We fit out inspection robots for grid operators, each one to a single customer's switchyard.
We need an outdoor wheeled robot that drives a set route, stops, and reads gauges and finds hot joints with a camera head that pans and tilts.

1. Volume is 30 a year. Works cost is at most €20,000 each, without the sensors and radios that we supply. Tooling is at most €5,000 in all.
2. It passes 900 mm gates, is at most 1,200 mm long and 1,200 mm high with antennas, and weighs at most 110 kg.
3. It turns round in a 1.5 m dead end, does 1 m/s on gravel and turf, climbs and holds on 15° slopes, and clears 60 mm under its belly.
4. It runs 5 hours on a charge at 300 W average. The system is 36 V, to suit our chargers.
5. The head carries 1.5 kg: two cameras, each up to 75 x 82 x 142 mm. Lenses are at least 750 mm up when level. It faces any bearing without unwinding, looks from 25° below level to straight up, and makes half a turn in 4 s.
6. The head keeps its aim when power fails, and survives 150 N sideways at lens height.
7. Our 60 x 60 x 87 mm laser scanner looks ahead. Our radio, 300 x 290 x 72 mm with M4 threads at 240 x 220 mm, rides outside, on top, and changes with the site. One accessory foot needs M3 studs on a 48 mm square.
8. It works in driving rain and dust, beside live high-voltage busbars.
9. The emergency stop follows ISO 13850. A dead robot can be pushed for half an hour.
10. The battery comes out on site with the radios still plugged in.
11. The maker is a general machine and fabrication shop with assembly and electrical benches. Its suppliers cover moulding, castings, forgings, extrusions, composites, gears, heat treatment, coating and printed parts.

The designer's answer:

**What the yard asks of the wheels**

I size everything at the limit of 110 kg, or 1,079 N. On a 15° slope the weight pulls back with 279 N. Gravel, at a tenth of the weight, adds 108 N. On 151 mm tyres that is 387 / 4 x 0.151 = 14.6 Nm a wheel.

The dead end decides the steering. A steered wheel of this size, turned 30°, sweeps 124 mm to either side of its middle. Inside a 900 mm gate that leaves a tub of 404 mm at most, and the robot still could not turn within 1.5 m. I therefore fix all four wheels and turn by driving the sides against each other. The farthest corner is 664 mm from the middle, so the turning circle is 1.33 m.

Turning this way scrubs the tyres. With a grip of 0.8 acting sideways, the moment is 0.8 x 1,079 x 0.22 = 190 Nm. Over the half track of 307 mm that is 155 N a wheel, or 23.4 Nm. This sizes the drives.

**Four drives, end to end across the tub**

One motor a side with chains would save two drivers, but chains in grit need tension and oil. I give each wheel a 200 W servo of 0.64 Nm at 3,000 rpm and a 40:1 planetary reducer. Together they give 23 Nm rated, 45 Nm peak and 75 rpm. On gravel, rolling adds 108 / 4 x 0.151 = 4.1 Nm to the scrub, so a turn on the spot takes 27.5 Nm: over the rating but under the peak, for a few seconds.

Each drive is 192 mm long. Two of them and a 42 mm gap, which lets either motor draw its shaft out of the reducer, fill the 426 mm between their brackets.

The reducer must not carry the wheel. A 42CrMo4 axle runs in a 6907 and a 6205 bearing, 31.5 mm apart. If half the robot lands on one wheel at three times its weight, that is 1,620 N. The outer bearing then sees 1,620 x 76 / 31.5 = 3.9 kN, about half its static rating. The axle's 20 mm seat bends at about 55 MPa. An Oldham coupling takes up to 0.3 mm of offset between reducer and axle.

The rims are turned in two halves, so the tyre goes on without levering its beads over a flange.

**A floor that carries, a shell that keeps water and fields out**

A moulded body about a metre long would spend the tooling allowance on one mould, and plastic would need a lining against the busbars' fields. I fold the shell from 2 mm 5052 sheet and TIG weld it. It needs no tools, and the metal shields.

Loads go into a 10 mm 6061 floor plate. The wheel brackets stand on it, with ties across their tops. The head's load passes through two folded legs and a 10 mm bridge plate, because the shell's roof is thin and has a service hatch round the pedestal. A welded shell is never exact, so its sill screws have 11 mm holes and shims fill the gap above the bridge.

**A head that must stay where it points**

A fork with the head balanced on its tilt axis needs almost no torque. But a 443 mm head must then swing clear of the pan housing, which puts the axis near 782 mm, with long arms outside a 296 mm head and the drive in one of them. I carry the head on top of two short arms instead. The tilt axis is at 675 mm and the lenses are at 858 mm.

The price is torque. I estimate 8.5 kg with its centre 140 mm from the axis, so 11.7 Nm when the head looks straight up. The drive is rated at 18 Nm.

A planetary drive would need a brake on each axis to hold the aim. A single-start worm of 21 mm pitch diameter and module 1.5 has a lead angle of 4.1°. Friction of 0.1 holds up to 5.7°, so at that friction the worm locks itself. Both axes use the same patterns of worm, block and stepper, one set each. Pan has 50 teeth and tilt 60, each behind a 2:1 belt, so full speed needs 1,000 and 600 rpm.

A push of 150 N at the lenses loads the locked worms, not the motors. At lens height the head's front edge is 296 mm from the tilt axis, so in the worst pose either wheel takes 44 Nm, and the tilt wheel 54 Nm with the head's weight. Both come to about 1,200 N on one bronze tooth about 3 x 13 mm at the root, or some 31 MPa of shear.

The pan housing turns on two 7007 angular-contact bearings round a fixed hollow spindle. A slip ring in the spindle's bore lets the head turn without end.

**Thirty a year sets the processes**

- Folded pieces and most flat ones are laser cut. Several flat ones serve both sides when turned over.
- Bearing seats are turned or milled.
- The housing's front and rear covers are one sand casting in A356, so one pattern makes 60 a year.
- Vent hoods, nose strips and the cable guide are printed in PA12, which needs no mould.

**Power, stop and a dead robot**

A 36 V, 50 Ah battery holds 1,800 Wh; 5 hours at 300 W need 1,500. Electronics on 12 V take about 85 W, the four open brakes 28 W and the cameras 9 W. Rolling on gravel takes 108 N x 1.19 m/s = 129 W at the treads, and only between stops.

With a stop button on the tail alone, someone in front would have to walk round. There are three, one on the tail and one on each corner of the nose, wired in one chain. Any of them opens two contactors in series. The wheel brakes close, the steppers lose their supply and the worms are meant to hold. Cameras and computers stay on. On a 15° slope 279 N pulls against 108 N of gravel, so a key left turned could let a dead robot run away. I open the brakes with a hand switch on 3 m of lead instead, and only while it is held. It comes in the box and plugs into the tail, in place of a cap without which the drives stay off. Its power is a standby battery of 24 V x 1.5 Ah = 36 Wh, which lasts 36 / 28 = 1.3 hours. Two eyes in the floor take a tow rope.

**One lid for each site**

The radio, sender and antennas stand on the rear lid, so another site's radio means another drilled lid. Its seven leads have 0.7 m of slack between two clamps, so the lid lifts off with everything plugged in. The opening is 520 x 479 mm, and the battery tilts out through it. Two looms run forward beside the battery. The accessory's studs are in the top plate.

The lid presses 6 mm foam down to 4 mm on spacers. Hoods and filters cover the tail's vents, and duckbill valves drain the floor.

**Order of assembly and service**

Drives, bridge and battery go on the floor, then the fitted shell comes down over them. The electronics tray goes in through the deck. Axle units and wheels go on from outside, and come off the same way to bare the reducer's screws. The pan-tilt unit is built on the bench and bolted to the bridge. The top plate slides in round its foot, the head goes on, and the lid with its antennas closes the deck.

**Check against the brief**

- Cost and tooling: not costed. The parts list and the pattern must be priced against €20,000 and €5,000 before release. The welded shell, the single casting pattern and the worm-drive parts common to both axes serve them.
- Size: met, at 782 x 1,036 x 1,048 mm over screws, stop button and whip antenna.
- Mass: 97 kg by the tally of pieces. That is 12 kg over my first budget of 85, but under 110; to be weighed.
- Turning: met, 1.33 m about the middle. Loose ground will shift that centre.
- Speed: met, 1.19 m/s.
- Slope: met for torque, 14.6 of 23 Nm. Holding needs 0.26 Nm at each motor's brake; to be tested.
- Belly: met, 74 mm under the drain valves.
- Five hours: met at 300 W, with 6 hours in a new battery and 5 in one faded to 83%. The true average is to be tested.
- Head: 858 mm when level, endless pan and -30° to +90° are met. Looking down 30°, the lenses drop to about 730 mm. Half a turn takes 3 s at full speed; with acceleration, to be tested.
- Cameras: met. Two of 75 x 82 x 142 mm fit at 110 mm centres. If my 8.5 kg left out their 1.5 kg, they add 2.7 Nm, which makes 14.4 of 18 Nm.
- Aim without power: not shown. The lead angle locks only while friction stays above 0.07, and grease may bring it lower. Creep at rest and under shaking is to be tested; if there is any, each stepper needs a brake.
- 150 N push: not shown. The teeth's root bending and contact pressure must be worked out against the bronze's strength, and a larger module chosen if they exceed it; the rest of the path is to be tested. There is no slip clutch, so a harder blow goes into the teeth.
- Scanner, radio and accessory: met for the mountings. The head's back swings 31 mm above the top plate when it looks straight up, and 18 mm at the hard stop 3° beyond, so an accessory over 18 mm tall bars that pose on its side. How tall is yours, and if it is taller, can you do without that pose there?
- Rain, dust and fields: to be tested.
- Emergency stop: met for reach from both ends, with one button on the tail and two on the nose. They are 282 and 262 mm up, under the 600 mm that ISO 13850 advises. That stays open: can your yards' risk assessments allow it? If not, a button must go up on a post. The stop itself is to be tested.
- Pushing: met for time, 1.3 hours. The force through the reducers is to be tested. On a 15° slope, whoever pushes or tows may have 279 - 108 = 171 N to hold back. If they let go of the hand switch, the brakes close; how far the robot then rolls on is to be tested.
- Battery change: to be tested. Tilted, the battery has about 15 mm to spare between the deck's rim and the computer.

One clearance is tight. At the upper hard stop, 3° past vertical, the head's back is about 2.4 mm from the pedestal's screws. The tolerances of the welded case and the arms must be added up before release; if they use up the gap, button heads on those screws give 3.6 mm more.

design.py (build123d, millimetres) builds the pieces and their assembly, and ends with product, the parts list, where each made piece names the folder of its shop programs. Its other words: bodies: what moves as one, the first standing still; joins: how the copies of a body hold; joints: a tree, each at 0 in the pose drawn; couples: gears, screws, belts and cables; rolls: how it runs on the floor; cables: drawn only; order: each copy with the way it comes from, and how far; show: about six seconds of the product at work; along: threaded on before the wire is fixed; yearly: how many are made in a year; spec: the ratings, loads, sizes and flows of such a product; drives: what moves each axis; tools: tool points with their payload. Part 1 of 5:

FILE: design.py
"""Substation patrol robot: four driven wheels, a faceted aluminium shell and a twin-camera head on a pan-tilt unit.
The nose points to -y, the robot's left is +x, and the origin lies on the floor midway between the axles."""
import math
from collections import defaultdict
from contextlib import contextmanager

from build123d import *


SIDES = (1, -1)  # left, right
PITCH = {3: 0.5, 4: 0.7, 5: 0.8, 6: 1, 8: 1.25}
CLEARANCE = {3: 3.4, 4: 4.5, 5: 5.5, 6: 6.6, 8: 9}
CLINCH = {3: (4.2, 6.3, 1.5), 4: (5.4, 7.9, 2), 5: (6.4, 8.7, 2)}  # self-clinching nuts: hole, body, height
WASHER_M4, WASHER_M5, WASHER_M8 = (4.3, 9, 0.8), (5.3, 10, 1), (8.4, 16, 1.6)
LEAD_IN, PRESS = 0.5, 0.02  # chamfer of fitting edges; how much smaller a hole is than what is pressed into it
SEAT, END_PLAY = 0.01, 0.2  # a ground journal is this much over its bearing's bore (k5), or under it (h6); room behind an outer ring

# Wheels
WHEELBASE, TRACK = 440, 614
TYRE_R, TYRE_W, TREAD_DEPTH, TREAD_PITCHES = 151, 112, 4, 36
AXLE_Y, AXLE_Z = (-WHEELBASE / 2, WHEELBASE / 2), TYRE_R
RIM_D, RIM_HALF, RIM_LIP = 164, 50, 5
BEAD_D, BEAD_W, BEAD_TAPER, HUMP = 152.4, 8.5, 5, 0.5  # 6 inch bead seat
DISH_D, DISH_STEP, DISH_FLOOR_D, DISH_FLOOR, DISH_WELL = 132, 30, 94, 9, 17  # heights from the wheel's middle
STUD_CIRCLE, STUDS, SPIGOT_D = 62, 5, 36
VALVE_D = 8.8  # ETRTO rim hole for small snap-in valves
RIM_JOINT, RIM_WEB, RIM_SEAL_D = 4, 5, 88  # the halves meet this far inboard of the middle, on an O-ring

# Wheel drives, along the axle from the robot's middle plane
BRACKET_X, BRACKET_T, BRACKET_W, BRACKET_TOP = 213, 16, 110, 207
BRACKET_SCREWS, BRACKET_DOWELS, TIE_SCREWS = (-43, 0, 43), (-16, 16), (-20, 20)
HOUSING_X, HOUSING_L, HOUSING_FLANGE_D, HOUSING_FLANGE_T, HOUSING_D = BRACKET_X + BRACKET_T, 50, 96, 10, 66
HOUSING_CIRCLE, HOUSING_PILOT_D, PILOT_RECESS, HOUSING_SEAL_D = 82, 62, 3, 66
HOUSING_PILOT_L = PILOT_RECESS - 0.3  # the housing seats on its flange alone; the recess's floor backs only the larger bearing's outer ring
WHEEL_BEARING, CUP_BEARING, WHEEL_SEAL = (25, 52, 15), (35, 55, 10), (25, 42, 7)
AXLE_X, BEARING_X, CUP_D, CUP_L = HOUSING_X - PILOT_RECESS, 255, 25, 23
COUPLING_X, COUPLING_D, COUPLING_L, COUPLING_PLAY = BRACKET_X + 4, 39, 28, 0.4
TENON_W, TENON_PLAY, TENON_ROOT, HUB_TENON_L, AXLE_TENON_L, AXLE_TENON_D = 8, 0.05, 0.5, 5, 6, CUP_BEARING[0] - 0.4
DISC_T, HUB_RELIEF_R, HUB_RELIEF_Y, GREASE_WAY_D = AXLE_X - COUPLING_X - COUPLING_PLAY, 2.1, 11.3, 6.8
HUB_X, HUB_END, HUB_BORE, HUB_D, HUB_T = 281, 314, 20, 80, 12
HUB_FACE, HUB_KEY_X = TRACK / 2 - RIM_JOINT - RIM_WEB, HUB_X + 16
SLOT_PLAY, SLOT_COVER_W, SLOT_COVER_Z, SLOT_FOAM = 4, 140, 84, 8  # the shell's wheel slots clear the drives by what a weldment strays
WASHER_T = 8
KEY, KEY_DEPTH = (6, 20), 3.5  # DIN 6885 A 6 x 6 x 20
REDUCER_L, REDUCER_CIRCLE, REDUCER_PILOT_D, DRIVE_SHAFT_D = 86, 52, 40, 14  # 60 mm planetary gearhead
SERVO_W, SERVO_CIRCLE, SERVO_PILOT_D = 60, 70, 50  # 60 mm servo flange
SERVO_L, BRAKE_L, ENCODER_L = 56, 28, 22  # the gap between an axle's two motors lets either draw its shaft out of the gearhead
SERVO_X = BRACKET_X - REDUCER_L
TIE_W, TIE_T = 60, 6

# Shell: sizes of its inside faces, where the plates meet
SKIN, FLANGE = 2, 24
FLOOR_Z, FLOOR_T, POCKET_DEPTH = 93, 10, 7
SILL_Z = FLOOR_Z + SKIN
TUB_X, SIDE_X, SHOULDER_X, WELL_X = 232, 386, 309, 287
NOSE_Y, LIP_X, LIP_Y, SWEEP = -420, 149, -445, 0.8
LIP_Z, BROW_Z, HEM_Z, ROOF_Z, BAND_Z, TOP_Z = 286, 300, 324, 330, 338, 430
CREASE_Z, CHEEK_Z, BROW_SLOPE, CHEEK_SLOPE = 375, 392, 1.18, 1.3
PROW_X, PROW_Y, SHOULDER_Y, BULKHEAD_Y, TAIL_Y = 103, -264, -21, 5, 536
TAIL_Z, HEEL_Y = 230, 430  # undercut of the tail
DECK_Z, DECK_RIM, LID_T = 338, 25, 3
GASKET_W, GASKET_T, LID_GAP, GASKET_SPACER_D = 10, 6, 4, 8  # the lid's foam is squeezed by a third
RIB_W, RIB_H, RIB_INSET = 4, 10, 4  # flat bars under the lid, inside the deck's opening
LID_Z = DECK_Z + SKIN + LID_GAP + LID_T
PLATE_Z = TOP_Z + 2 * SKIN
MOUNT_AT, MOUNT_PITCH, MOUNT_STUD = (224, -38), 48, (3, 10)  # four studs on the top plate take an accessory's foot
RECESS_X, RECESS_Y, RECESS_Z = 67, -365, 301.5
RECESS_PLATE, RECESS_PLATE_Y, RECESS_SCREWS = (92, 70, 8), -406, [(18, 27), (-18, 27)]
SKIRT_T, SKIRT_Z, SKIRT_ARCH_Z, SKIRT_HEEL_Y, SKIRT_ARCH = 3, 184, 228, 439, (-159, -130, 224, 258)
SKIRT_SCREW_Z, SKIRT_SCREW_Y = 313, [-243 + 125.5 * i for i in range(7)]
SILL_SCREW_X, SILL_SCREW_Y, END_SCREW_X, SCREW_INSET = 219, (-330, -70, 70, 340), 100, 13
SILL_HOLE_D, SILL_WASHER, FOOT_HOLE_D = 11, (5.3, 20, 1.5), 14  # the welded shell may lie 3 off the chassis
DRAIN_D, DRAINS = 8.5, [(0, -338), (0, -220), (178, -110), (-178, -110), (0, -20), (0, 220), (178, 322), (-178, 322)]
TOW_X, TOW_W, TOW_REACH, TOW_HOLE_D = 150, 44, 24, 18
CABLE_WAY_D = 50


def diagonal(x, z, inset=0.0):
    """The point on the swept plane of the nose's corner, or inset behind it."""
    return Vector(x, LIP_Y + SWEEP * (x - LIP_X) + inset * math.hypot(1, SWEEP), z)


def diagonal_x(y, inset=0.0):
    return LIP_X + (y - LIP_Y - inset * math.hypot(1, SWEEP)) / SWEEP


NOSE_X = diagonal_x(NOSE_Y)
CREASE_Y = LIP_Y + (CREASE_Z - BROW_Z) / BROW_SLOPE
BROW_CORNER = Vector(LIP_X, LIP_Y, BROW_Z)
BAND_INNER = diagonal(diagonal_x(LIP_Y + (BAND_Z - BROW_Z) / BROW_SLOPE), BAND_Z)
BAND_OUTER = diagonal(SIDE_X, BAND_Z)
CREASE_INNER = Vector(diagonal_x(CREASE_Y, (CREASE_Z - BAND_Z) / CHEEK_SLOPE), CREASE_Y, CREASE_Z)
CREASE_OUTER = diagonal(SIDE_X - (SIDE_X - SHOULDER_X) * (CHEEK_Z - BAND_Z) / (TOP_Z - BAND_Z), CHEEK_Z, (CHEEK_Z - BAND_Z) / CHEEK_SLOPE)
PROW, SHOULDER = Vector(PROW_X, PROW_Y, TOP_Z), Vector(SHOULDER_X, SHOULDER_Y, TOP_Z)
BONNET_SLOPE = (TOP_Z - CREASE_Z) / (PROW_Y - CREASE_Y)
RECESS_FRONT = LIP_Y + (RECESS_Z + 0.7 - BROW_Z) / BROW_SLOPE  # a strip of the brow stays under the recess
RECESS_TOP = CREASE_Z + BONNET_SLOPE * (RECESS_Y - CREASE_Y)

# Nose fittings
FACE_Y = NOSE_Y - SKIN
SCANNER_W, SCANNER_H, SCANNER_Y, SCANNER_SCREW_X, SCANNER_SOCKET, WINDOW_W = 60, 87, -436, 20, (12, 17), 70
NICHE_Y, GROMMET_D = SCANNER_Y + SCANNER_W / 2 + 2.5, 16
SHELF_W, SHELF_L, SHELF_Z, SHELF_T, SHELF_LIP, SHELF_SCREW_X = 76, 47, 160, 12, 7, 30
WINDOW_Z, WINDOW_H = SHELF_Z + SHELF_T - 0.5, SCANNER_H + 2
STRIP_Z, STRIP_H, STRIP_REACH, STRIP_NOSE_R, STRIP_WALL = 168.5, 43, 33, 10, 2.5
STRIP_HOLES, STRIP_HOLE_X, STRIP_HOLE_PITCH, STRIP_SCREW_X = 10, 50, 9, (63, 135)
STRIP_LAND = 1.2  # behind its cap, the mitred end stops at this thickness
SONAR_Z, SONAR_D, SONAR_PITCH, SONAR_SCREW, SONAR_EAR, SONAR_DEPTH = 126, 27, 31, 12, 33, 14
SONAR_PLATE_H, SONAR_LUG = 38, 20
NOSE_STOP_Z = 262  # the stop buttons on the nose's corners stay above the scanner's view
SONAR_HOLE = SONAR_D + 0.8

# Deck
MAST_X, MAST_Y, MAST_H, MAST_D, MAST_BORE, MAST_STUB, WHIP_Y = 236, 486, 97, 26, 8.5, 14, 488
MAST_ROOT = (34, 28)
SEAL_M4, SEAL_M16 = (4.5, 7, 1), (16.7, 24, 1.5)  # bonded sealing washers
RADIO_Z, MAST_Z = LID_Z + SEAL_M4[2], LID_Z + SEAL_M16[2]
GNSS_SIZE, GNSS_SCREW = (76, 120, 29), (23, 48)
RADIO_SIZE, RADIO_AT = (300, 290, 72), (-20, 275)
SENDER_SIZE, SENDER_AT = (56, 170, 69), (176, 235)
AERIAL_X, AERIAL_LEAN, ROD_X, AERIAL_Z = (-74, 2, 116), (9, -8, 0), (88, 101), 47
RADIO_SOCKETS, SENDER_SOCKETS = [(-55, 156), (-19, 156)], [(SENDER_AT[0], y) for y in (168, 204)]  # through the lid, clear of the boards
DECK_SOCKET_D, DECK_SOCKET_L, SOCKET_FLANGE_D, SOCKET_SEAL_D = 12, 18, 24, 15  # M12 x 1, IEC 61076-2-101

# Tail panel
PANEL_Z, FAN_X, VENT_X = 282, -165, 170
RESET_X, STOP_X, RELEASE_X, SWITCH_X, CHARGE_X = range(-105, 96, 50)
FAN_W, FAN_SCREW, VENT_W, HOOD_REACH, MAT_T = 60, 25, 38, 24, 2

# Inside the tub
BATTERY_SIZE, BATTERY_Y, STRAP_Y, STRAP_W = (330, 172, 215), 98, (52, 118), 30  # BCI group 31 case: it tilts out through the lid
STRAP_SCREW_X = BATTERY_SIZE[0] / 2 + 15
FOAM_T, FOAM_GAP = 3, 2  # the straps' foam, free and squeezed
LOOM_Y, LOOM_Z, CLAMP_SIZE, CLIP_SIZE = (20, 170), 290, (46, 24), (18, 11)  # cable clamps on the tub's sides
ANCHOR_Y, ANCHOR_Z, LID_CLAMP, LID_LEAD_Z = 300, 303, (-78, 62), LID_Z - LID_T - 6  # the clamps at both ends of the lid's service loop
LOOP_X, LOOP_Y, LOOP_Z = (-204, -170, -136), (48, 240), 325  # its three runs over the battery
LOOP_RANKS = (-11.5, -6.5, -3, 0, 3, 6.5, 11.5)  # its seven leads, from their middle
LEG_T, LEG_Y, LEG_FOOT_X, LEG_HEAD_X, BRIDGE_T, SHIM_T = 3, 91, 70, 40, 10, 3
BRIDGE_Z = TOP_Z - SHIM_T - BRIDGE_T
TRAY_W, TRAY_Y, TRAY_T, TRAY_POSTS, TRAY_SCREWS = 410, (192, 480), 3, [(195, 385), (-195, 385)], [(150, 200), (-150, 200)]
TRAY_Z = BRACKET_TOP + TIE_T + TRAY_T
EAR_L, EAR_T, SOCKET_H = 12, 3, 6
UNITS = {  # length, width, height, sockets
    "Servo driver": (110, 70, 35, 8), "Converter 12 V": (74, 40, 30, 2), "Converter 24 V": (74, 40, 30, 3), "Inertial unit": (40, 36, 20, 1),
    "Computer": (170, 110, 55, 4), "Motion controller": (100, 70, 30, 8), "Main fuse": (50, 26, 26, 2), "GNSS receiver": (80, 50, 25, 5),
    "Ethernet switch": (90, 50, 25, 6), "Bus block": (110, 36, 22, 10), "Contactor": (60, 50, 55, 4), "Head switch": (70, 46, 22, 3),
    "Precharge relay": (70, 22, 30, 3), "Safety relay": (120, 60, 25, 11), "Charge fuse": (50, 26, 26, 2), "Charge relay": (50, 36, 30, 3), "Brake battery": (100, 36, 40, 2)}
DRIVER_AT = [(side * 75, y + 100) for y in AXLE_Y for side in SIDES]
FLOOR_UNITS = [*(("Servo driver", spot) for spot in DRIVER_AT), ("Converter 12 V", (-75, 380)), ("Converter 24 V", (75, 380))]
TRAY_UNITS = [("Computer", (-100, 262)), ("Motion controller", (64, 262)), ("Main fuse", (166, 290)), ("GNSS receiver", (10, 345)),
              ("Ethernet switch", (10, 405)), ("Bus block", (134, 325)), ("Precharge relay", (144, 358)), ("Contactor", (144, 398)), ("Contactor", (144, 452)),
              ("Safety relay", (-125, 447)), ("Charge fuse", (90, 213)), ("Charge relay", (166, 228)), ("Brake battery", (20, 458))]
BOARD_SIZE, BOARD_T, BOARD_HOLES, STANDOFF_L = (120, 80), 1.6, (55, 35), 8
POWER_BOARD_AT = (-125, 368)
POWER_PLUGS = [(x, y) for y in (-31, 31) for x in range(-40, 41, 20)]
PAN_TILT_PLUGS = [-46.3, -37.1, -27.9, -16.5, -4, 8.2, 20.4, 32.8, 45.3]

# Pan-tilt unit: heights from the floor, across from the pan axis
PAN_Y, TILT_Z = -168, 675
FOOT_W, FOOT_T, FOOT_CORNER, FOOT_SCREW = 194, 13, 22, 76
PEDESTAL_W, PEDESTAL_CORNER, PEDESTAL_TOP = 152, 28, 501
SPINDLE_Z, SPINDLE_FLANGE_D, SPINDLE_CIRCLE, SPINDLE_BORE, SPINDLE_TOP, SLIP_CIRCLE = 489, 76, 56, 23, 580.5, 35
SPINDLE_MOUTH_R, SLIP_RING_L, STUB_D, STUB_FLATS, STUB_GRIP = 4, 48, 8, 6, 6  # the slip ring's rotor ends in a stub with two flats
LEAD_D, DUCT_D, DUCT_BORE, DUCT_Y, DUCT_Z, DUCT_TOP = 5, 8, 5.6, -45, 586, 640  # the slip ring's lead and its guide
DUCT_FOOT_T, DUCT_SCREW, BEND = 4, (8, -56), 3.3  # leads bend on a radius of so many diameters
PEDESTAL_ROOF, FOOT_SEAL_D, SPINDLE_SEAL_D = 10, 145, HOUSING_SEAL_D
SOLE_Z, SOLE_W, SOLE_T, SOLE_CORNER, SOLE_PLAY = TOP_Z + SKIN, 176, SKIN + 0.5, 10, 3  # the pedestal stands on the top frame
PAN_BEARING, PAN_SEAL, PAN_BEARING_Z, CLAMP_D, CLAMP_T, CLAMP_CIRCLE, CLAMP_NIP = (35, 62, 14), (45, 58, 7), (511, 530), 86, 3, 74, 0.4
BASE_Z, STEP_Z, COVER_Z, BASE_TOP = 503, 524, 535, 547
SCALLOP_R, SCALLOP_Y, EARTH_SCREW_Y, STEP_SCREW_Y, STEP_SCREW_Z = 36, 98, -72, 53, 530
STEP_W, STEP_L = 218, 166
POCKET_ROOF, BREATHER_AT, CHEEK_SCREW_SEAT = 531, (-38, 38), 5
COVER_X, COVER_Y, COVER_CHAMFER, COVER_WALL, COVER_TOP, ARCH_Z, ARCH_R, DRAFT = 112, 85, 21, 4, 746, 651, 105, 1.2
COVER_SCREWS, COVER_SEAT = [(106.5, 565), (106.5, 645), (62, 739)], 20
COVER_BORE, COLLAR_T, HEM_PAD_X, HEM_Y = 48, 5, 65, 79.5
HEM_SCREW_X, HEM_SCREW_Z, COVER_MARK_X = (-57, 0, 57), 542, -76
CHEEK_X, CHEEK_T, CHEEK_W, CHEEK_SCREW_Y, CHEEK_DOWEL_Y = 84, 12, 100, 34, 15
TILT_BEARING, TILT_SEAL, TILT_BEARING_X, CARTRIDGE_D, CARTRIDGE_END = (25, 37, 7), (25, 35, 7), 101, 42, 116.5
TILT_SHAFT_D, TILT_BORE, CABLE_SLOT_X = 28, 10, 58
ARM_X, ARM_T, ARM_W, ARM_TAIL, ARM_PILOT, ARM_CIRCLE = 118, 10, 66, 115, 3, 19
YOKE_W, YOKE_Z, YOKE_T, LUG_Z, TONGUE_W, YOKE_SCREW_Y, YOKE_SCREW_Z = 128, 769, 12, 755, 74, 27, 762
ELBOW_D, ELBOW_T, ELBOW_W, ELBOW_L, ELBOW_CIRCLE, ELBOW_PORT = 50, 6, 27, 37, 39, 24
ELBOW_SEAL_D = 26
ARM_POCKET_Z, ARM_POCKET_RIB, ARM_POCKET_DEPTH = (700, 742), 14, 4

# Worm drives, alike for pan and tilt
MODULE, PAN_TEETH, TILT_TEETH, WORM_D, WORM_L, WHEEL_W, BACKLASH = 1.5, 50, 60, 21, 30, 13, 0.06
HELIX, FLANK = math.degrees(math.atan(MODULE / WORM_D)), math.tan(math.radians(20))
THROAT_R, WHEEL_CREST = WORM_D / 2 + 1.25 * MODULE, 1.5 * MODULE  # radius of the throat; how far the wheel's edges stand over its pitch circle
PAN_CENTRES, TILT_CENTRES = ((MODULE * teeth + WORM_D) / 2 for teeth in (PAN_TEETH, TILT_TEETH))
WORM_HEIGHT, BLOCK_ENDS, BLOCK_WINDOW, BLOCK_HALF, BLOCK_BACK, BLOCK_LEDGE = 19, (-38, 46), 28, 18, 35, 14
BLOCK_SCREWS, BLOCK_DOWELS, GUIDE_W, GUIDE_DEPTH, WORM_WAY_D = [(20, -27), (-20, -27)], (0, -28), 4.02, 4, WORM_D + 2 * MODULE + 0.5
FIXED_BEARING, FREE_BEARING = (12, 28, 8), (8, 22, 7)
BEARING_SHIM, BEARING_NIP = (20, 28, 0.3), 0.04  # DIN 988, packed in steps of 0.05 until the outer rings stand 0.02 to 0.07 proud of the block
FIXED_Z, PULLEY_SEAT_D = BLOCK_ENDS[1] - 2 * FIXED_BEARING[2], 10
MOTOR_PLATE_T, MOTOR_PLATE_SCREWS, BELT_CENTRES, BELT_TAKE_UP = 5, [(-21, 9), (-21, -9), (13.5, 13.5), (13.5, -13.5)], 49.6, 0.55
STEPPER_W, STEPPER_L, STEPPER_HOLES, STEPPER_PILOT_D = 56.4, 56, 47.14, 38.1  # NEMA 23
BELT_PITCH, BELT_W, PULLEY_TEETH, PULLEY_Z = 2, 6, (40, 20), BLOCK_ENDS[1] + MOTOR_PLATE_T + 1
PAN_WORM_Z, TILT_WORM_X = BASE_TOP + WORM_HEIGHT, WORM_HEIGHT - CHEEK_X
PAN_HUB_L, TILT_HUB_L, PAN_KEY = PAN_WORM_Z - WHEEL_W / 2 - BASE_TOP + CLAMP_T, 12, (5, 18)
SPINDLE_RELIEF_Z = PAN_WORM_Z + WHEEL_W / 2 - 3.5  # under the lock nut's thread
PAN_KEY_Z = SPINDLE_RELIEF_Z - 12
SENSOR_HOLES, HOME_R, LIMIT_R, LIMIT_ANGLE = (24, 30.5), 25.7, 33, 69  # a switch trips 7 degrees ahead of the magnet: 2 past each end of the tilt
MAGNET_D, MAGNET_L, MAGNET_ANGLE = 4, 3, 30
STOP_PIN, STOP_R, STOP_ANGLE, STOP_DEPTH = (8, 30), 32, 62, 6  # the pin meets the ends of its track 3 degrees past each end of the tilt, before the head meets the pedestal
BOARD_PLATE_Z, BOARD_PLATE_SCREW = 605, 35

# Head: from the tilt axis
HEAD_W, HEAD_H, HEAD_R, HEAD_FRONT, HEAD_BACK = 296, 154, 18, -233, 210
HEAD_Z = YOKE_Z + YOKE_T - TILT_Z
LENS_Z, LENS_X, WINDOW_D = HEAD_Z + HEAD_H / 2, 55, 78
BEZEL_LIP, BEZEL_T, BEZEL_RIM, BEZEL_FUNNEL, BEZEL_SCREW_X, BEZEL_SCREW_DEPTH = 8, 16, 3, 14, 90, 12.5
FACEPLATE_T, RING_D, RING_L, RING_BORE = 4, 66, 20, 58
FACEPLATE_SCREWS = [(139, 35), (139, -35), (-139, 35), (-139, -35), (0, 68), (0, -68)]
HEAD_SCREWS = [(side * 108, y) for side in SIDES for y in (-55, 55)]
CASE_SCREWS, CASE_SCREW_SEAT = [(side * 70, y) for side in SIDES for y in (-45, 45)], 5.5  # they keep the case on the yoke while the sled is out
HEAD_GLAND_AT = (118, 96)
CAMERA_SIZE, THERMAL_SIZE, CAMERA_Y, THERMAL_Y, CAMERA_SCREWS = (74.3, 142, 81.1), (66, 120), -207, -190, (45, 90)
SLED_X, SLED_Y, HEAD_SWITCH_Y = 94, (-200, 80), 40
SLED_Z = LENS_Z - CAMERA_SIZE[2] / 2

X, Y, Z = Vector(1, 0, 0), Vector(0, 1, 0), Vector(0, 0, 1)
ON_FLOOR, HANGING = (Align.CENTER, Align.CENTER, Align.MIN), (Align.CENTER, Align.CENTER, Align.MAX)


def at(x=0.0, y=0.0, z=0.0, up=Z, right=None):
    """A place whose own z points along up."""
    return Location(Plane((x, y, z), x_dir=right or (Y if abs(Vector(up).X) > 0.9 else X - up * X.dot(up)), z_dir=up))


def polar(r, degrees):
    return r * math.cos(math.radians(degrees)), r * math.sin(math.radians(degrees))


def bolt_circle(d, count, z=0.0, start=0.0, up=Z):
    return [at(*polar(d / 2, start + 360 * i / count), z, up) for i in range(count)]


def corners(x, y):
    return [(x, y), (-x, y), (-x, -y), (x, -y)]


def both_sides(*half):
    """An outline from its left half."""
    return [*half, *((-point[0], *point[1:]) for point in map(tuple, reversed(half)))]


def turned(*outline, mode=Mode.ADD):
    """Revolves an outline of (radius, height) about z."""
    with BuildSketch(Plane.XZ) as section:
        Polygon(*outline, align=None)
    revolve(section.sketch, Axis.Z, mode=mode)


def drill(d, depth, spots):
    with Locations(*spots):
        Cylinder(d / 2, depth, align=HANGING, mode=Mode.SUBTRACT)


def seat_bore(d, depth, spots):
    """Fitting bores, with their lead-in."""
    drill(d, depth, spots)
    with Locations(*spots):
        Cone(d / 2, d / 2 + LEAD_IN, LEAD_IN, align=HANGING, mode=Mode.SUBTRACT)


def tap(d, depth, spots):
    """Blind threads, with the core hole two pitches deeper."""
    drill(d, depth, spots)
    drill(d - PITCH[d], depth + 2 * PITCH[d], spots)


def countersink(d, spots):
    with Locations(*spots):
        Cone(0.5 * d, 1.12 * d, 0.62 * d, align=HANGING, mode=Mode.SUBTRACT)


def keyway(width, reach, start, length):
    with Locations((0, 0, start)):
        Box(reach, width, length, align=(Align.MIN, Align.CENTER, Align.MIN), mode=Mode.SUBTRACT)


def key_seat(key, depth, spot):
    with BuildSketch(Plane(spot)) as seat:
        SlotOverall(key[1], key[0])
    extrude(seat.sketch, -depth, mode=Mode.SUBTRACT)


def ring_groove(d, z=0.0, into=1):
    """Seat of a 2 mm O-ring of that bore, in the face at that height."""
    turned((d / 2 - 0.5, z), (d / 2 + 2.7, z), (d / 2 + 2.7, z + 1.5 * into), (d / 2 - 0.5, z + 1.5 * into), mode=Mode.SUBTRACT)


def shared_edge(first, second):
    """A point on the edge that two panels share, its direction, and the way from it into each."""
    def edges(points):
        normal = sum((a.cross(b) for a, b in zip(points, points[1:] + points[:1])), Vector()).normalized()
        return [(a, b, normal.cross(b - a).normalized()) for a, b in zip(points, points[1:] + points[:1])]

    for a, b, into_first in edges(first):
        along = (b - a).normalized()
        for c, d, into_second in edges(second):
            low, high = sorted((point - a).dot(along) for point in (c, d))
            if all((point - a).cross(along).length < 1e-3 for point in (c, d)) and min(high, (b - a).length) - max(low, 0) > 1:
                return a, along, into_first, into_second


def fold(thickness, outward, *panels, radius=None):
    """Sheet metal from flat panels, each bent from an earlier one along their shared edge. The metal lies on the outward side of the first."""
    radius = radius or thickness
    panels = [[Vector(corner) for corner in panel] for panel in panels]
    faces = [Face(Wire.make_polygon(panel)) for panel in panels]
    normals, bends, solids = [faces[0].normal_at() * math.copysign(1, faces[0].normal_at().dot(outward))], [], []
    for child in range(1, len(panels)):
        parent, (point, along, back, on) = next((i, edge) for i in reversed(range(child)) if (edge := shared_edge(panels[i], panels[child])))
        angle, pivot = (-back).get_angle(on), on.cross(back).normalized()
        reach = radius + thickness if on.dot(normals[parent]) > 0 else -radius
        setback = abs(reach) * math.tan(math.radians(angle / 2))
        normals.append(normals[parent].rotate(Axis((0, 0, 0), pivot), angle))
        for i, way in ((parent, back), (child, on)):
            faces[i] = faces[i].split(Plane(point + way * setback, z_dir=way), Keep.TOP)
        bends.append((parent, child, point + back * setback, point + on * setback, along, pivot, angle, reach))
    for parent, child, start, end, along, pivot, angle, reach in bends:
        spans = [[(Vector(v) - line).dot(along) for v in faces[i].vertices() if (Vector(v) - line).cross(along).length < 1e-3] for i, line in ((parent, start), (child, end))]
        a, b, across = start + along * max(map(min, spans)), start + along * min(map(max, spans)), normals[parent] * thickness
        solids.append(Solid.revolve(Face(Wire.make_polygon([a, b, b + across, a + across])), angle, Axis(start + normals[parent] * reach, pivot)))
    add(solids + [Solid.extrude(face, normal * thickness) for face, normal in zip(faces, normals)])


# Fixing points that several pieces share; z points the way that the screw comes from
CORNER_WAY = Vector(SWEEP, -1, 0).normalized()
CORNER_FRAME = at(*diagonal(NOSE_X, 0), up=CORNER_WAY, right=Z.cross(CORNER_WAY))  # x along the corner wall, y up
CORNER_L = (TUB_X + SKIN - NOSE_X) * math.hypot(1, SWEEP)
EDGE_WAY = (SHOULDER - PROW).normalized()
PLATE_SCREWS = [*both_sides(*(tuple(PROW + EDGE_WAY * run + Z.cross(EDGE_WAY) * 8)[:2] for run in (37, 160, 283)), (283, -4), (141.5, -4)), (0, -4)]
DECK_X, DECK_Y, DECK_L = WELL_X - SKIN, (BULKHEAD_Y + SKIN + TAIL_Y) / 2, TAIL_Y - BULKHEAD_Y - SKIN
DECK_OPENING = (2 * (DECK_X - DECK_RIM), DECK_L - 2 * DECK_RIM)
RIB_L = DECK_OPENING[1] - 3 * RIB_INSET
MOUNT_STUDS = [(MOUNT_AT[0] + x, MOUNT_AT[1] + y) for x, y in corners(MOUNT_PITCH / 2, MOUNT_PITCH / 2)]
LID_SCREWS = [(x, DECK_Y + y) for x, y in [*corners(DECK_X - 12, DECK_L / 2 - 12), *corners(91, DECK_L / 2 - 12), *both_sides((DECK_X - 12, 0))]]
SIDE_SILL_SCREWS = [(SILL_SCREW_X, y) for y in SILL_SCREW_Y]
NOSE_SILL_SCREWS, TAIL_SILL_SCREWS = both_sides((END_SCREW_X, NOSE_Y + SCREW_INSET)), both_sides((END_SCREW_X, HEEL_Y - SCREW_INSET))
SILL_SCREWS = [*both_sides(*SIDE_SILL_SCREWS), *NOSE_SILL_SCREWS, *TAIL_SILL_SCREWS]
FOOT_SCREWS = [(x, PAN_Y + y) for x, y in corners(FOOT_SCREW, FOOT_SCREW)]
RADIO_SCREWS = [(RADIO_AT[0] + x, RADIO_AT[1] + y) for x, y in corners(120, 110)]
SENDER_SCREWS = [(SENDER_AT[0], SENDER_AT[1] + y) for y in (5, 65)]
MAST_FEET = [*both_sides((MAST_X, MAST_Y)), (0, WHIP_Y)]
PANEL_FITTINGS = {"Reset button": RESET_X, "Stop button": STOP_X, "Release socket": RELEASE_X, "Main switch": SWITCH_X, "Charge socket": CHARGE_X}
PANEL_HOLE_D = 22.3  # 22 mm panel fittings, IEC 60947-5-1
CAP_FRAME = at(*diagonal(diagonal_x(FACE_Y), STRIP_Z), up=CORNER_WAY, right=Z.cross(CORNER_WAY))
CAP_SCREW = -16
LIMIT_SENSORS = [Rot(0, 0, side * LIMIT_ANGLE) * Pos(0, LIMIT_R) * Rot(0, 0, 90 + side * 90) * Pos(-2, 0) for side in SIDES]
HOME_SENSOR = Rot(0, 0, 180) * Pos(HOME_R - 2, 0)
STEP_SCREWS = [at(side * STEP_W / 2, way * STEP_SCREW_Y, STEP_SCREW_Z - BASE_TOP, X * side) for side in SIDES for way in SIDES]
EARTH_SCREW = at(0, EARTH_SCREW_Y, STEP_Z - BASE_TOP, -Z)
ARM_SCREWS, ARM_DOWELS = (45, 90, 135, 225, 270, 315), (0, 180)


def ears(unit, x=0.0, y=0.0, z=0.0):
    return [at(x + side * (UNITS[unit][0] + EAR_L) / 2, y, z) for side in SIDES]


def bezel_screws(width, height):
    """Round the bezel, whose y is up."""
    return [*(at(side * width / 2, 0, 0, X * side) for side in SIDES), *(at(x, y * height / 2, 0, Y * y) for x, y in corners(BEZEL_SCREW_X, 1))]


BEZEL_FRAME = at(0, HEAD_FRONT, LENS_Z, -Y)


# Shell: 2 mm sheet, folded, TIG welded, ground flush and powder coated
def make_nose_wall():
    with BuildPart() as part:
        fold(SKIN, -Y, both_sides((NOSE_X, NOSE_Y, SILL_Z), (NOSE_X, NOSE_Y, LIP_Z - SKIN)), both_sides((NOSE_X, NOSE_Y, SILL_Z), (NOSE_X, NOSE_Y + FLANGE, SILL_Z)))
        with BuildSketch(Plane.XZ.offset(-FACE_Y)):
            with Locations((0, WINDOW_Z)):
                RectangleRounded(WINDOW_W, WINDOW_H, 1, align=(Align.CENTER, Align.MIN))
            with Locations(*both_sides((SONAR_PITCH / 2, SONAR_Z))):
                Circle(SONAR_HOLE / 2)
            with Locations(*both_sides((SONAR_EAR, SONAR_Z))):
                Circle(CLINCH[3][0] / 2)
            with Locations((0, SONAR_Z + SONAR_SCREW), (0, SONAR_Z - SONAR_SCREW), *both_sides(*((x, STRIP_Z) for x in STRIP_SCREW_X))):
                Circle(CLEARANCE[3] / 2)
            with Locations(*both_sides((SHELF_SCREW_X, SHELF_Z + 5))):
                Circle(CLEARANCE[4] / 2)
        extrude(amount=-SKIN, mode=Mode.SUBTRACT)
        drill(CLINCH[5][0], SKIN, [at(x, y, SILL_Z) for x, y in NOSE_SILL_SCREWS])
    return part.part


def make_scanner_niche():
    """A tray in one piece, welded all round, that closes the nose behind the scanner, whose sockets pass through it. z = 0 lies on the wall, and y is down"""
    depth = NICHE_Y - NOSE_Y
    with BuildPart() as part:
        for wall, mode in ((SKIN, Mode.ADD), (0, Mode.SUBTRACT)):
            with BuildSketch():
                RectangleRounded(WINDOW_W + 2 * wall, WINDOW_H + 2 * wall, 3.2 + wall)
            extrude(amount=depth + wall, mode=mode)
        drill(GROMMET_D, SKIN, [at(x, WINDOW_Z + WINDOW_H / 2 - SHELF_Z - SHELF_T - z, depth + SKIN) for x, z in both_sides(SCANNER_SOCKET)])
    return part.part


def make_corner_wall():
    """Flat: turned over, it serves the right side."""
    def run(x):
        return (x - NOSE_X) * math.hypot(1, SWEEP)

    with BuildPart() as part:
        with BuildSketch():
            Polygon((0, FLOOR_Z), (CORNER_L, FLOOR_Z), (CORNER_L, HEM_Z), (run(SIDE_X), HEM_Z), (run(SIDE_X), BAND_Z), (run(BAND_INNER.X), BAND_Z),
                    (run(LIP_X), BROW_Z), (run(LIP_X), LIP_Z - SKIN), (0, LIP_Z - SKIN), align=None)
            with Locations((CORNER_L / 2, SONAR_Z)):
                with Locations(*both_sides((SONAR_PITCH / 2, 0))):
                    Circle(SONAR_HOLE / 2, mode=Mode.SUBTRACT)
                with Locations((0, SONAR_SCREW), (0, -SONAR_SCREW)):
                    Circle(CLEARANCE[3] / 2, mode=Mode.SUBTRACT)
                with Locations((0, SONAR_LUG), (0, -SONAR_LUG)):
                    Circle(CLINCH[3][0] / 2, mode=Mode.SUBTRACT)
            with Locations((CORNER_L / 2, NOSE_STOP_Z)):
                Circle(PANEL_HOLE_D / 2, mode=Mode.SUBTRACT)
        extrude(amount=SKIN)
    return part.part


def make_cowl():
    lip = (LIP_X, LIP_Y, LIP_Z)
    with BuildPart() as part:
        fold(SKIN, Z, both_sides(CREASE_INNER, PROW), both_sides(BROW_CORNER, BAND_INNER, CREASE_INNER), both_sides(lip, BROW_CORNER), both_sides(lip, (NOSE_X, NOSE_Y, LIP_Z)))
        with BuildSketch(Plane.YZ):
            Polygon((RECESS_FRONT - 10 * BROW_SLOPE, RECESS_Z + 10.7), (RECESS_FRONT, RECESS_Z + 0.7), (RECESS_Y, RECESS_Z), (RECESS_Y + 5 * BONNET_SLOPE, RECESS_TOP - 5), (RECESS_Y - 20 * BONNET_SLOPE, RECESS_TOP + 20),
                    (LIP_Y - 10, RECESS_TOP + 20), align=None)
        extrude(amount=RECESS_X, both=True, mode=Mode.SUBTRACT)
    return part.part


def make_recess():
    """Floor and back wall. Its sides are welded on along their whole length, so that no corner is open."""
    back = RECESS_Y + SKIN
    with BuildPart() as part:
        fold(SKIN, Z, both_sides((RECESS_X, RECESS_FRONT, RECESS_Z), (RECESS_X, back, RECESS_Z)), both_sides((RECESS_X, back, RECESS_Z), (RECESS_X, back, RECESS_TOP)))
        drill(CLEARANCE[4], SKIN, [at(x, RECESS_PLATE_Y + y, RECESS_Z + SKIN) for x, y in RECESS_SCREWS])
    return part.part


def make_recess_side():
    """Flat: turned over, it serves the right side."""
    back = RECESS_Y + SKIN
    with BuildPart() as part:
        with BuildSketch():
            Polygon((RECESS_FRONT, RECESS_Z), (back, RECESS_Z), (back, RECESS_TOP + SKIN * BONNET_SLOPE), (CREASE_Y, CREASE_Z), (RECESS_FRONT, RECESS_Z + 0.7), align=None)
        extrude(amount=SKIN)
    return part.part


def handed(shape, side):
    """The left piece, or its mirror image for the right."""
    with BuildPart() as part:
        add(shape)
        if side < 0:
            mirror(about=Plane.YZ, mode=Mode.REPLACE)
    return part.part


def make_cheek(side):
    with BuildPart() as part:
        fold(SKIN, Z, [CREASE_INNER, CREASE_OUTER, PROW], [BAND_INNER, BAND_OUTER, CREASE_OUTER, CREASE_INNER], [PROW, CREASE_OUTER, SHOULDER])
    return handed(part.part, side)


def make_shoulder(side):
    start = BULKHEAD_Y + SKIN
    with BuildPart() as part:
        fold(SKIN, X, [BAND_OUTER, (SIDE_X, TAIL_Y, BAND_Z), (SHOULDER_X, TAIL_Y, TOP_Z), SHOULDER, CREASE_OUTER],
             [BAND_OUTER, (SIDE_X, TAIL_Y, BAND_Z), (SIDE_X, TAIL_Y, HEM_Z), (SIDE_X, BAND_OUTER.Y, HEM_Z)],
             [(SHOULDER_X, start, TOP_Z), (SHOULDER_X, TAIL_Y, TOP_Z), (WELL_X, TAIL_Y, TOP_Z), (WELL_X, start, TOP_Z)],
             [(WELL_X, start, TOP_Z), (WELL_X, TAIL_Y, TOP_Z), (WELL_X, TAIL_Y, DECK_Z), (WELL_X, start, DECK_Z)])
    return handed(part.part, side)


def make_tub_side(side):
    """Side wall, wheel arch roof, the flange behind the skirt and the sill."""
    front, corner, hem = diagonal(TUB_X + SKIN, 0).Y, diagonal(SIDE_X + SKIN, 0).Y, SKIRT_SCREW_Z - 11
    with BuildPart() as part:
        fold(SKIN, X, [(TUB_X, front, SILL_Z), (TUB_X, HEEL_Y, SILL_Z), (TUB_X, TAIL_Y, TAIL_Z), (TUB_X, TAIL_Y, ROOF_Z), (TUB_X, front, ROOF_Z)],
             [(TUB_X, front, ROOF_Z), (TUB_X, TAIL_Y, ROOF_Z), (SIDE_X, TAIL_Y, ROOF_Z), diagonal(SIDE_X, ROOF_Z)],
             [(SIDE_X, corner, ROOF_Z), (SIDE_X, TAIL_Y, ROOF_Z), (SIDE_X, TAIL_Y, HEM_Z), (SIDE_X, TAIL_Y - 16, hem), (SIDE_X, corner, hem)],
             [(TUB_X, front, SILL_Z), (TUB_X, HEEL_Y, SILL_Z), (TUB_X - FLANGE, HEEL_Y, SILL_Z), (TUB_X - FLANGE, front, SILL_Z)])
        with BuildSketch(Plane.YZ.offset(TUB_X + SKIN)):  # slots for the brackets and the wheel bearings
            with Locations(*((y, FLOOR_Z) for y in AXLE_Y)):
                SlotCenterToCenter(2 * (AXLE_Z - FLOOR_Z), HOUSING_FLANGE_D + 2 * SLOT_PLAY, rotation=90)
                RectangleRounded(BRACKET_W + 2 * SLOT_PLAY, 16, 2)
        extrude(amount=-FLANGE - SKIN, mode=Mode.SUBTRACT)
        drill(CLINCH[5][0], SKIN, [at(x, y, SILL_Z) for x, y in SIDE_SILL_SCREWS])
        drill(CLINCH[4][0], SKIN, [at(SIDE_X, y, SKIRT_SCREW_Z, X) for y in SKIRT_SCREW_Y])
    return handed(part.part, side)


def make_tail_wall():
    """Closes the tub and both shoulders"""
    outline = [(TUB_X, TAIL_Z), (TUB_X, HEM_Z), (SIDE_X + SKIN, HEM_Z), (SIDE_X + SKIN, BAND_Z), (SHOULDER_X + 1, TOP_Z + SKIN), (DECK_X, TOP_Z + SKIN), (DECK_X, DECK_Z + SKIN)]
    sill = TUB_X - FLANGE - 1
    with BuildPart() as part:
        fold(SKIN, Y, both_sides(*((x, TAIL_Y, z) for x, z in outline)), both_sides((TUB_X, HEEL_Y, SILL_Z), (TUB_X, TAIL_Y, TAIL_Z)),
             both_sides((sill, HEEL_Y - FLANGE, SILL_Z), (sill, HEEL_Y, SILL_Z)))
        with BuildSketch(Plane.XZ.offset(-TAIL_Y)):
            with Locations(*((x, PANEL_Z) for x in PANEL_FITTINGS.values())):
                Circle(PANEL_HOLE_D / 2)
            with Locations((FAN_X, PANEL_Z), (VENT_X, PANEL_Z)):
                with GridLocations(0, 8, 1, 6):
                    SlotOverall(VENT_W, 4)
                with Locations(*corners(FAN_SCREW, FAN_SCREW)):
                    Circle(CLEARANCE[4] / 2)
        extrude(amount=-SKIN, mode=Mode.SUBTRACT)
        drill(CLINCH[5][0], SKIN, [at(x, y, SILL_Z) for x, y in TAIL_SILL_SCREWS])
    return part.part


def make_vent_hood():
    """Keeps the rain out of the tail's slots. y is up, and the air passes from below"""
    with BuildPart() as part:
        with BuildSketch():
            RectangleRounded(FAN_W, FAN_W, 4)
        extrude(amount=SKIN)
        with BuildSketch(Plane.YZ):
            Polygon((-FAN_W / 2, SKIN), (28, SKIN), (10, HOOD_REACH), (-FAN_W / 2, HOOD_REACH), align=None)
        extrude(amount=VENT_W / 2 + SKIN, both=True)
        with BuildSketch(Plane.YZ):
            Polygon((-23, 0), (23, 0), (23, 4), (9, HOOD_REACH - SKIN), (-FAN_W / 2, HOOD_REACH - SKIN), (-FAN_W / 2, SKIN), (-23, SKIN), align=None)
        extrude(amount=VENT_W / 2, both=True, mode=Mode.SUBTRACT)
        drill(CLEARANCE[4], SKIN, [at(x, y, SKIN) for x, y in corners(FAN_SCREW, FAN_SCREW)])
    return part.part


def make_top_frame():
    """Carries the top plate; its rear edge folds down as the front wall of the deck well."""
    top = TOP_Z + SKIN
    with BuildPart() as part:
        fold(SKIN, Z, both_sides(PROW, SHOULDER, (SHOULDER_X, BULKHEAD_Y, TOP_Z)), both_sides((SHOULDER_X, BULKHEAD_Y, DECK_Z), (SHOULDER_X, BULKHEAD_Y, TOP_Z)))
        with BuildSketch(Plane.XY.offset(top)) as hatch:  # service opening
            Polygon(*both_sides((108, -66), (108, -215), (272, -22)), align=None)
            fillet(hatch.vertices(), 8)
        extrude(amount=SKIN, both=True, mode=Mode.SUBTRACT)
        drill(CLINCH[4][0], SKIN, [at(x, y, top) for x, y in PLATE_SCREWS])
        drill(FOOT_HOLE_D, SKIN, [at(x, y, top) for x, y in FOOT_SCREWS])
        drill(CABLE_WAY_D, SKIN, [at(0, PAN_Y, top)])
    return part.part


def make_top_plate():
    """The hatch's cover. It forks round the pedestal's sole, and slides out to the rear with the head in place."""
    with BuildPart() as part:
        with BuildSketch():
            Polygon(*both_sides((PROW_X, PROW_Y), (SHOULDER_X, SHOULDER_Y), (SHOULDER_X, BULKHEAD_Y)), align=None)
            with Locations((0, PAN_Y + SOLE_W / 2 + SOLE_PLAY)):
                RectangleRounded(SOLE_W + 2 * SOLE_PLAY, 2 * SOLE_W, 8, align=(Align.CENTER, Align.MAX), mode=Mode.SUBTRACT)
        extrude(amount=SKIN)
        drill(CLEARANCE[4], SKIN, [at(x, y, SKIN) for x, y in PLATE_SCREWS])
        drill(MOUNT_STUD[0], SKIN, [at(x, y, SKIN) for x, y in MOUNT_STUDS])
    return part.part


def make_deck_frame():
    with BuildPart() as part:
        with BuildSketch():
            with Locations((0, DECK_Y)):
                Rectangle(2 * DECK_X, DECK_L)
                RectangleRounded(*DECK_OPENING, 8, mode=Mode.SUBTRACT)
        extrude(amount=SKIN)
        drill(CLINCH[4][0], SKIN, [at(x, y, SKIN) for x, y in LID_SCREWS])
    return part.part


def make_lid_gasket():
    """A self-adhesive band round the opening, with an eye for each screw. Outside it the frame is a gutter, open over the tail"""
    with BuildPart() as part:
        with BuildSketch():
            with Locations((0, DECK_Y)):
                Rectangle(*(size + 2 * GASKET_W for size in DECK_OPENING))
                RectangleRounded(*DECK_OPENING, 8, mode=Mode.SUBTRACT)
            with Locations(*LID_SCREWS):
                Circle(GASKET_SPACER_D / 2 + 4)
        extrude(amount=GASKET_T)
        drill(GASKET_SPACER_D, GASKET_T, [at(x, y, GASKET_T) for x, y in LID_SCREWS])
    return part.part


def make_lid_rib():
    """Stitch welded under each edge of the lid, it keeps that down on the gasket between the screws"""
    with BuildPart() as part:
        Box(RIB_L, RIB_W, RIB_H, align=HANGING)
    return part.part


def make_lid():
    with BuildPart() as part:
        with BuildSketch():
            with Locations((0, DECK_Y)):
                RectangleRounded(2 * DECK_X - 3, DECK_L - 3, 4)
        extrude(amount=LID_T)
        drill(CLEARANCE[4], LID_T, [at(x, y, LID_T) for x, y in LID_SCREWS + RADIO_SCREWS + SENDER_SCREWS])
        drill(16.6, LID_T, [at(x, y, LID_T) for x, y in MAST_FEET])
        drill(DECK_SOCKET_D + 1, LID_T, [at(x, y, LID_T) for x, y in RADIO_SOCKETS + SENDER_SOCKETS])
    return part.part


def make_skirt():
    front, (a, b, c, d) = BAND_OUTER.Y, SKIRT_ARCH
    with BuildPart() as part:
        with BuildSketch() as outline:
            Polygon((front, SKIRT_Z), (a, SKIRT_Z), (b, SKIRT_ARCH_Z), (c, SKIRT_ARCH_Z), (d, SKIRT_Z), (SKIRT_HEEL_Y, SKIRT_Z), (TAIL_Y + SKIN, HEM_Z - 0.5), (front, HEM_Z - 0.5), align=None)
            fillet(outline.vertices(), 1.5)
        extrude(amount=SKIRT_T)
        drill(CLEARANCE[4], SKIRT_T, [at(y, SKIRT_SCREW_Z, SKIRT_T) for y in SKIRT_SCREW_Y])
    return part.part


# Nose fittings
def make_recess_plate():
    """Seat for an optional second sensor, with its cable slot."""
    length, width, thickness = RECESS_PLATE
    with BuildPart() as part:
        with BuildSketch():
            RectangleRounded(length, width, 4)
            with Locations((12, 10)):
                SlotOverall(26, 10, mode=Mode.SUBTRACT)
        extrude(amount=thickness)
        drill(4, thickness, [at(x, y, thickness) for x, y in corners(36, 24) + RECESS_SCREWS])
    return part.part

def make_scanner_shelf():
    with BuildPart() as part:
        with BuildSketch() as outline:
            Rectangle(SHELF_W, SHELF_L, align=(Align.CENTER, Align.MAX))
            fillet(outline.vertices().group_by(Axis.Y)[0], 6)
        extrude(amount=SHELF_T + SHELF_LIP)
        with BuildSketch(Plane.XY.offset(SHELF_T)):
            with Locations((0, SCANNER_Y - FACE_Y)):
                RectangleRounded(SCANNER_W + 0.6, SCANNER_W + 0.6, 4.2)
        extrude(amount=SHELF_LIP, mode=Mode.SUBTRACT)
        drill(CLEARANCE[3], SHELF_T, [at(side * SCANNER_SCREW_X, SCANNER_Y - FACE_Y - SCANNER_SCREW_X, SHELF_T) for side in SIDES])
        tap(4, 10, [at(side * SHELF_SCREW_X, 0, 5, Y) for side in SIDES])
    return part.part


def strip_section(plane, inset=0.0, stretch=1.0):
    """The round-nosed wedge of the strips, pointing to -x."""
    with BuildSketch(plane) as section:
        with BuildLine():
            nose = CenterArc((STRIP_NOSE_R - STRIP_REACH, 0), STRIP_NOSE_R - inset, 115, 130)
            top = STRIP_H / 2 - 1.1 * inset
            Polyline(nose @ 1, (0, -top), (0, top), nose @ 0)
        make_face()
        if stretch != 1:
            scale(by=(stretch, 1, 1), about=(0, 0, 0))
    return section.sketch


def make_nose_strip(side):
    start = SHELF_W / 2 + 0.5
    end = Plane(CAP_FRAME)
    with BuildPart() as part:
        extrude(strip_section(Plane((start, FACE_Y, STRIP_Z), x_dir=Y, z_dir=X)), diagonal_x(FACE_Y - STRIP_LAND) - start, dir=X)
        split(bisect_by=end, keep=Keep.BOTTOM)
        extrude(strip_section(Plane((start + STRIP_WALL, FACE_Y, STRIP_Z), x_dir=Y, z_dir=X), STRIP_WALL), 94, dir=X, mode=Mode.SUBTRACT)
        with Locations(*(at(x, FACE_Y, STRIP_Z, -Y) for x in STRIP_SCREW_X)):  # screw posts
            Box(7, STRIP_H - 15, 12, align=ON_FLOOR)
        drill(2.3, 10, [at(x, FACE_Y, STRIP_Z, Y) for x in STRIP_SCREW_X])
        drill(2.3, 9, [CAP_FRAME * Pos(CAP_SCREW, 0)])
        with BuildSketch(Plane.XZ.offset(STRIP_REACH - FACE_Y)):
            with Locations((STRIP_HOLE_X, STRIP_Z - 5)):
                with GridLocations(STRIP_HOLE_PITCH, 10, STRIP_HOLES, 2, align=(Align.MIN, Align.MIN)):
                    Circle(2)
        extrude(amount=-10, mode=Mode.SUBTRACT)
    return handed(part.part, side)


def make_strip_cap():
    with BuildPart() as part:
        extrude(strip_section(Plane.XY, stretch=math.hypot(1, SWEEP) / SWEEP), SKIN, dir=Z)
        drill(CLEARANCE[3], SKIN, [at(CAP_SCREW, 0, SKIN)])
    return part.part


def sonar_plate(width, lugs):
    """Two flush screws hold the sonar, and one in each lug the plate."""
    flush = [at(0, side * SONAR_SCREW, SKIN) for side in SIDES]
    with BuildPart() as part:
        with BuildSketch():
            RectangleRounded(width, SONAR_PLATE_H, 1)
            with Locations(*lugs):
                Circle(4.2)
            with Locations(*both_sides((SONAR_PITCH / 2, 0))):
                Circle(SONAR_HOLE / 2, mode=Mode.SUBTRACT)
        extrude(amount=SKIN)
        drill(CLEARANCE[3], SKIN, [*flush, *(at(x, y, SKIN) for x, y in lugs)])
        countersink(3, flush)
    return part.part


def make_corner_sonar_plate():
    return sonar_plate(64, [(0, SONAR_LUG), (0, -SONAR_LUG)])


def make_middle_sonar_plate():
    return sonar_plate(70, both_sides((SONAR_EAR, 0)))


def make_mast():
    """The coaxial lead runs up the bore. Top stud: 5/8-11 UNC, the survey antenna thread."""
    r = MAST_D / 2
    with BuildPart() as part:
        turned((MAST_BORE / 2, -MAST_STUB), (6.9, -MAST_STUB), (8, 1.1 - MAST_STUB), (8, -3.15), (6.8, -3.15), (6.8, 0), (MAST_ROOT[0] / 2, 0), (MAST_ROOT[0] / 2, 2), (r, MAST_ROOT[1]), (r, MAST_H), (6.3, MAST_H), (6.3, MAST_H + 4.15), (7.94, MAST_H + 4.15),
               (7.94, MAST_H + 13.5), (6.44, MAST_H + 15), (MAST_BORE / 2, MAST_H + 15))
    return part.part


# Chassis
def make_floor():
    edge, nose = TUB_X + 1, NOSE_Y - 1
    leg_screws = [(x, PAN_Y + y) for x, y in corners(LEG_FOOT_X, LEG_Y + 16)]
    strap_screws = [(side * STRAP_SCREW_X, y) for side in SIDES for y in STRAP_Y]
    with BuildPart() as part:
        with BuildSketch() as outline:
            Polygon(*both_sides((NOSE_X, nose), (edge, diagonal(TUB_X, 0).Y), (edge, HEEL_Y)), align=None)
            fillet(outline.vertices(), 4)
            with Locations(*both_sides((TOW_X, HEEL_Y))):  # eyes to tow it by
                SlotCenterToCenter(2 * TOW_REACH, TOW_W, rotation=90)
            fillet(outline.vertices().filter_by(lambda v: abs(v.Y - HEEL_Y) < 1e-3 and abs(v.X) < TOW_X + TOW_W), 10)
            with Locations(*both_sides((TOW_X, HEEL_Y + TOW_REACH))):
                Circle(TOW_HOLE_D / 2, mode=Mode.SUBTRACT)
        extrude(amount=-FLOOR_T)
        with BuildSketch():  # battery seat, and lightening pockets that are the sumps: the electrics stand above them
            with Locations((0, BATTERY_Y)):
                RectangleRounded(BATTERY_SIZE[0] + 2, BATTERY_SIZE[1] + 2, 10)
            with Locations(*((0, y) for y in AXLE_Y)):
                RectangleRounded(390, 60, 10)
            with Locations((0, -20)):
                RectangleRounded(390, 44, 10)
                Rectangle(40, 40, align=(Align.CENTER, Align.MIN))
            with Locations((0, -338)):
                RectangleRounded(330, 90, 10)
            with Locations(*both_sides((178, -110), (178, 322))):
                RectangleRounded(48, 84, 10)
        extrude(amount=-POCKET_DEPTH, mode=Mode.SUBTRACT)
        bracket = BRACKET_X + BRACKET_T / 2
        drill(CLEARANCE[8], FLOOR_T, [at(side * bracket, y + step) for side in SIDES for y in AXLE_Y for step in BRACKET_SCREWS])
        drill(3 - PRESS, FLOOR_T, [at(side * bracket, y + step) for side in SIDES for y in AXLE_Y for step in BRACKET_DOWELS])
        drill(SILL_HOLE_D, FLOOR_T, [at(x, y) for x, y in SILL_SCREWS])
        drill(DRAIN_D, FLOOR_T, [at(x, y) for x, y in DRAINS])
        drill(5, FLOOR_T, [at(x, y) for x, y in leg_screws + strap_screws + TRAY_POSTS])
        drill(4, FLOOR_T, [spot for unit, (x, y) in FLOOR_UNITS for spot in ears(unit, x, y)])
    return part.part


def make_drive_bracket():
    """Gearhead on the inner face, bearing housing on the outer; x is up"""
    foot, top = FLOOR_Z - AXLE_Z, BRACKET_TOP - AXLE_Z
    with BuildPart() as part:
        with BuildSketch() as outline:
            with Locations(((foot + top) / 2, 0)):
                Rectangle(top - foot, BRACKET_W)
            chamfer(outline.vertices().group_by(Axis.X)[-1], 5)
        extrude(amount=BRACKET_T)
        seat_bore(REDUCER_PILOT_D + 0.02, BRACKET_T, [at(up=-Z)])
        seat_bore(HOUSING_PILOT_D, PILOT_RECESS, [at(z=BRACKET_T)])
        drill(CUP_BEARING[1] - 6, PILOT_RECESS + 1, [at(z=BRACKET_T)])  # clears the bearing's inner ring
        drill(CLEARANCE[5], BRACKET_T, bolt_circle(REDUCER_CIRCLE, 4, BRACKET_T))
        drill(9, PILOT_RECESS + 5.5, bolt_circle(REDUCER_CIRCLE, 4, BRACKET_T))
        drill(6, BRACKET_T, bolt_circle(HOUSING_CIRCLE, 4, BRACKET_T, 45))
        tap(8, 17, [at(foot, y, BRACKET_T / 2, -X) for y in BRACKET_SCREWS])
        drill(3.02, 10, [at(foot, y, BRACKET_T / 2, -X) for y in BRACKET_DOWELS])
        tap(6, 12, [at(top, y, BRACKET_T / 2, X) for y in TIE_SCREWS])
        drill(5.5, BRACKET_W / 2, [at(-12, BRACKET_W / 2, BRACKET_T / 2, Y)])  # lets out the coupling's old grease
    return part.part


def make_cross_tie():
    """Joins the tops of an axle's two brackets; the front one carries the inertial unit, the rear one the tray"""
    with BuildPart() as part:
        with BuildSketch():
            RectangleRounded(2 * HOUSING_X - 2, TIE_W, 4)
            with Locations(*both_sides((125, 2))):
                SlotOverall(160, 30, mode=Mode.SUBTRACT)
        extrude(amount=TIE_T)
        drill(CLEARANCE[6], TIE_T, [at(side * (BRACKET_X + BRACKET_T / 2), y, TIE_T) for side in SIDES for y in TIE_SCREWS])
        drill(4, TIE_T, ears("Inertial unit", z=TIE_T))
        drill(5, TIE_T, [at(x, y - AXLE_Y[1], TIE_T) for x, y in TRAY_SCREWS])
    return part.part


def make_bridge_leg():
    """Two legs and the bridge top lead the head's load into the floor"""
    top = BRIDGE_Z - LEG_T - FLOOR_Z
    with BuildPart() as part:
        fold(LEG_T, Y, both_sides((100, LEG_Y, 0), (100, LEG_Y, 40), (60, LEG_Y, top - 30), (60, LEG_Y, top)), both_sides((100, LEG_Y, 0), (100, LEG_Y + 26, 0)),
             both_sides((60, LEG_Y, top), (60, LEG_Y - FLANGE, top)))
        with BuildSketch(Plane.XZ.offset(-LEG_Y)):
            with Locations((0, top / 2)):
                SlotOverall(230, 70, rotation=90)
        extrude(amount=-LEG_T, mode=Mode.SUBTRACT)
        drill(CLEARANCE[5], LEG_T, [*(at(side * LEG_FOOT_X, LEG_Y + 16, LEG_T) for side in SIDES), *(at(side * LEG_HEAD_X, LEG_Y - 14, top + LEG_T) for side in SIDES)])
    return part.part


def make_bridge_top():
    with BuildPart() as part:
        with BuildSketch():
            RectangleRounded(2 * LEG_Y, 2 * LEG_Y, 8)
            RectangleRounded(110, 110, 20, mode=Mode.SUBTRACT)
        extrude(amount=BRIDGE_T)
        drill(8, BRIDGE_T, [at(x, y, BRIDGE_T) for x, y in corners(FOOT_SCREW, FOOT_SCREW)])
        drill(5, BRIDGE_T, [at(x, y, BRIDGE_T) for x, y in corners(LEG_HEAD_X, LEG_Y - 14)])
    return part.part


def make_bridge_shim():
    """Fills what the welded shell leaves over the bridge; cut from 1 to 5 mm sheet to suit"""
    with BuildPart() as part:
        with BuildSketch():
            RectangleRounded(2 * (LEG_Y - FOOT_SCREW), 2 * LEG_Y, 8)
        extrude(amount=SHIM_T)
        drill(CLEARANCE[8], SHIM_T, [at(0, side * FOOT_SCREW, SHIM_T) for side in SIDES])
    return part.part


def make_battery_strap():
    x, top, y = BATTERY_SIZE[0] / 2 + 1, BATTERY_SIZE[2] + FOAM_GAP - POCKET_DEPTH, STRAP_W / 2
    line = both_sides((x + FLANGE, 0), (x, 0), (x, top))
    with BuildPart() as part:
        fold(SKIN, Z, *([(a, -y, b), (c, -y, d), (c, y, d), (a, y, b)] for (a, b), (c, d) in zip(line, line[1:])))
        drill(CLEARANCE[5], SKIN, [at(side * STRAP_SCREW_X, 0, SKIN) for side in SIDES])
    return part.part
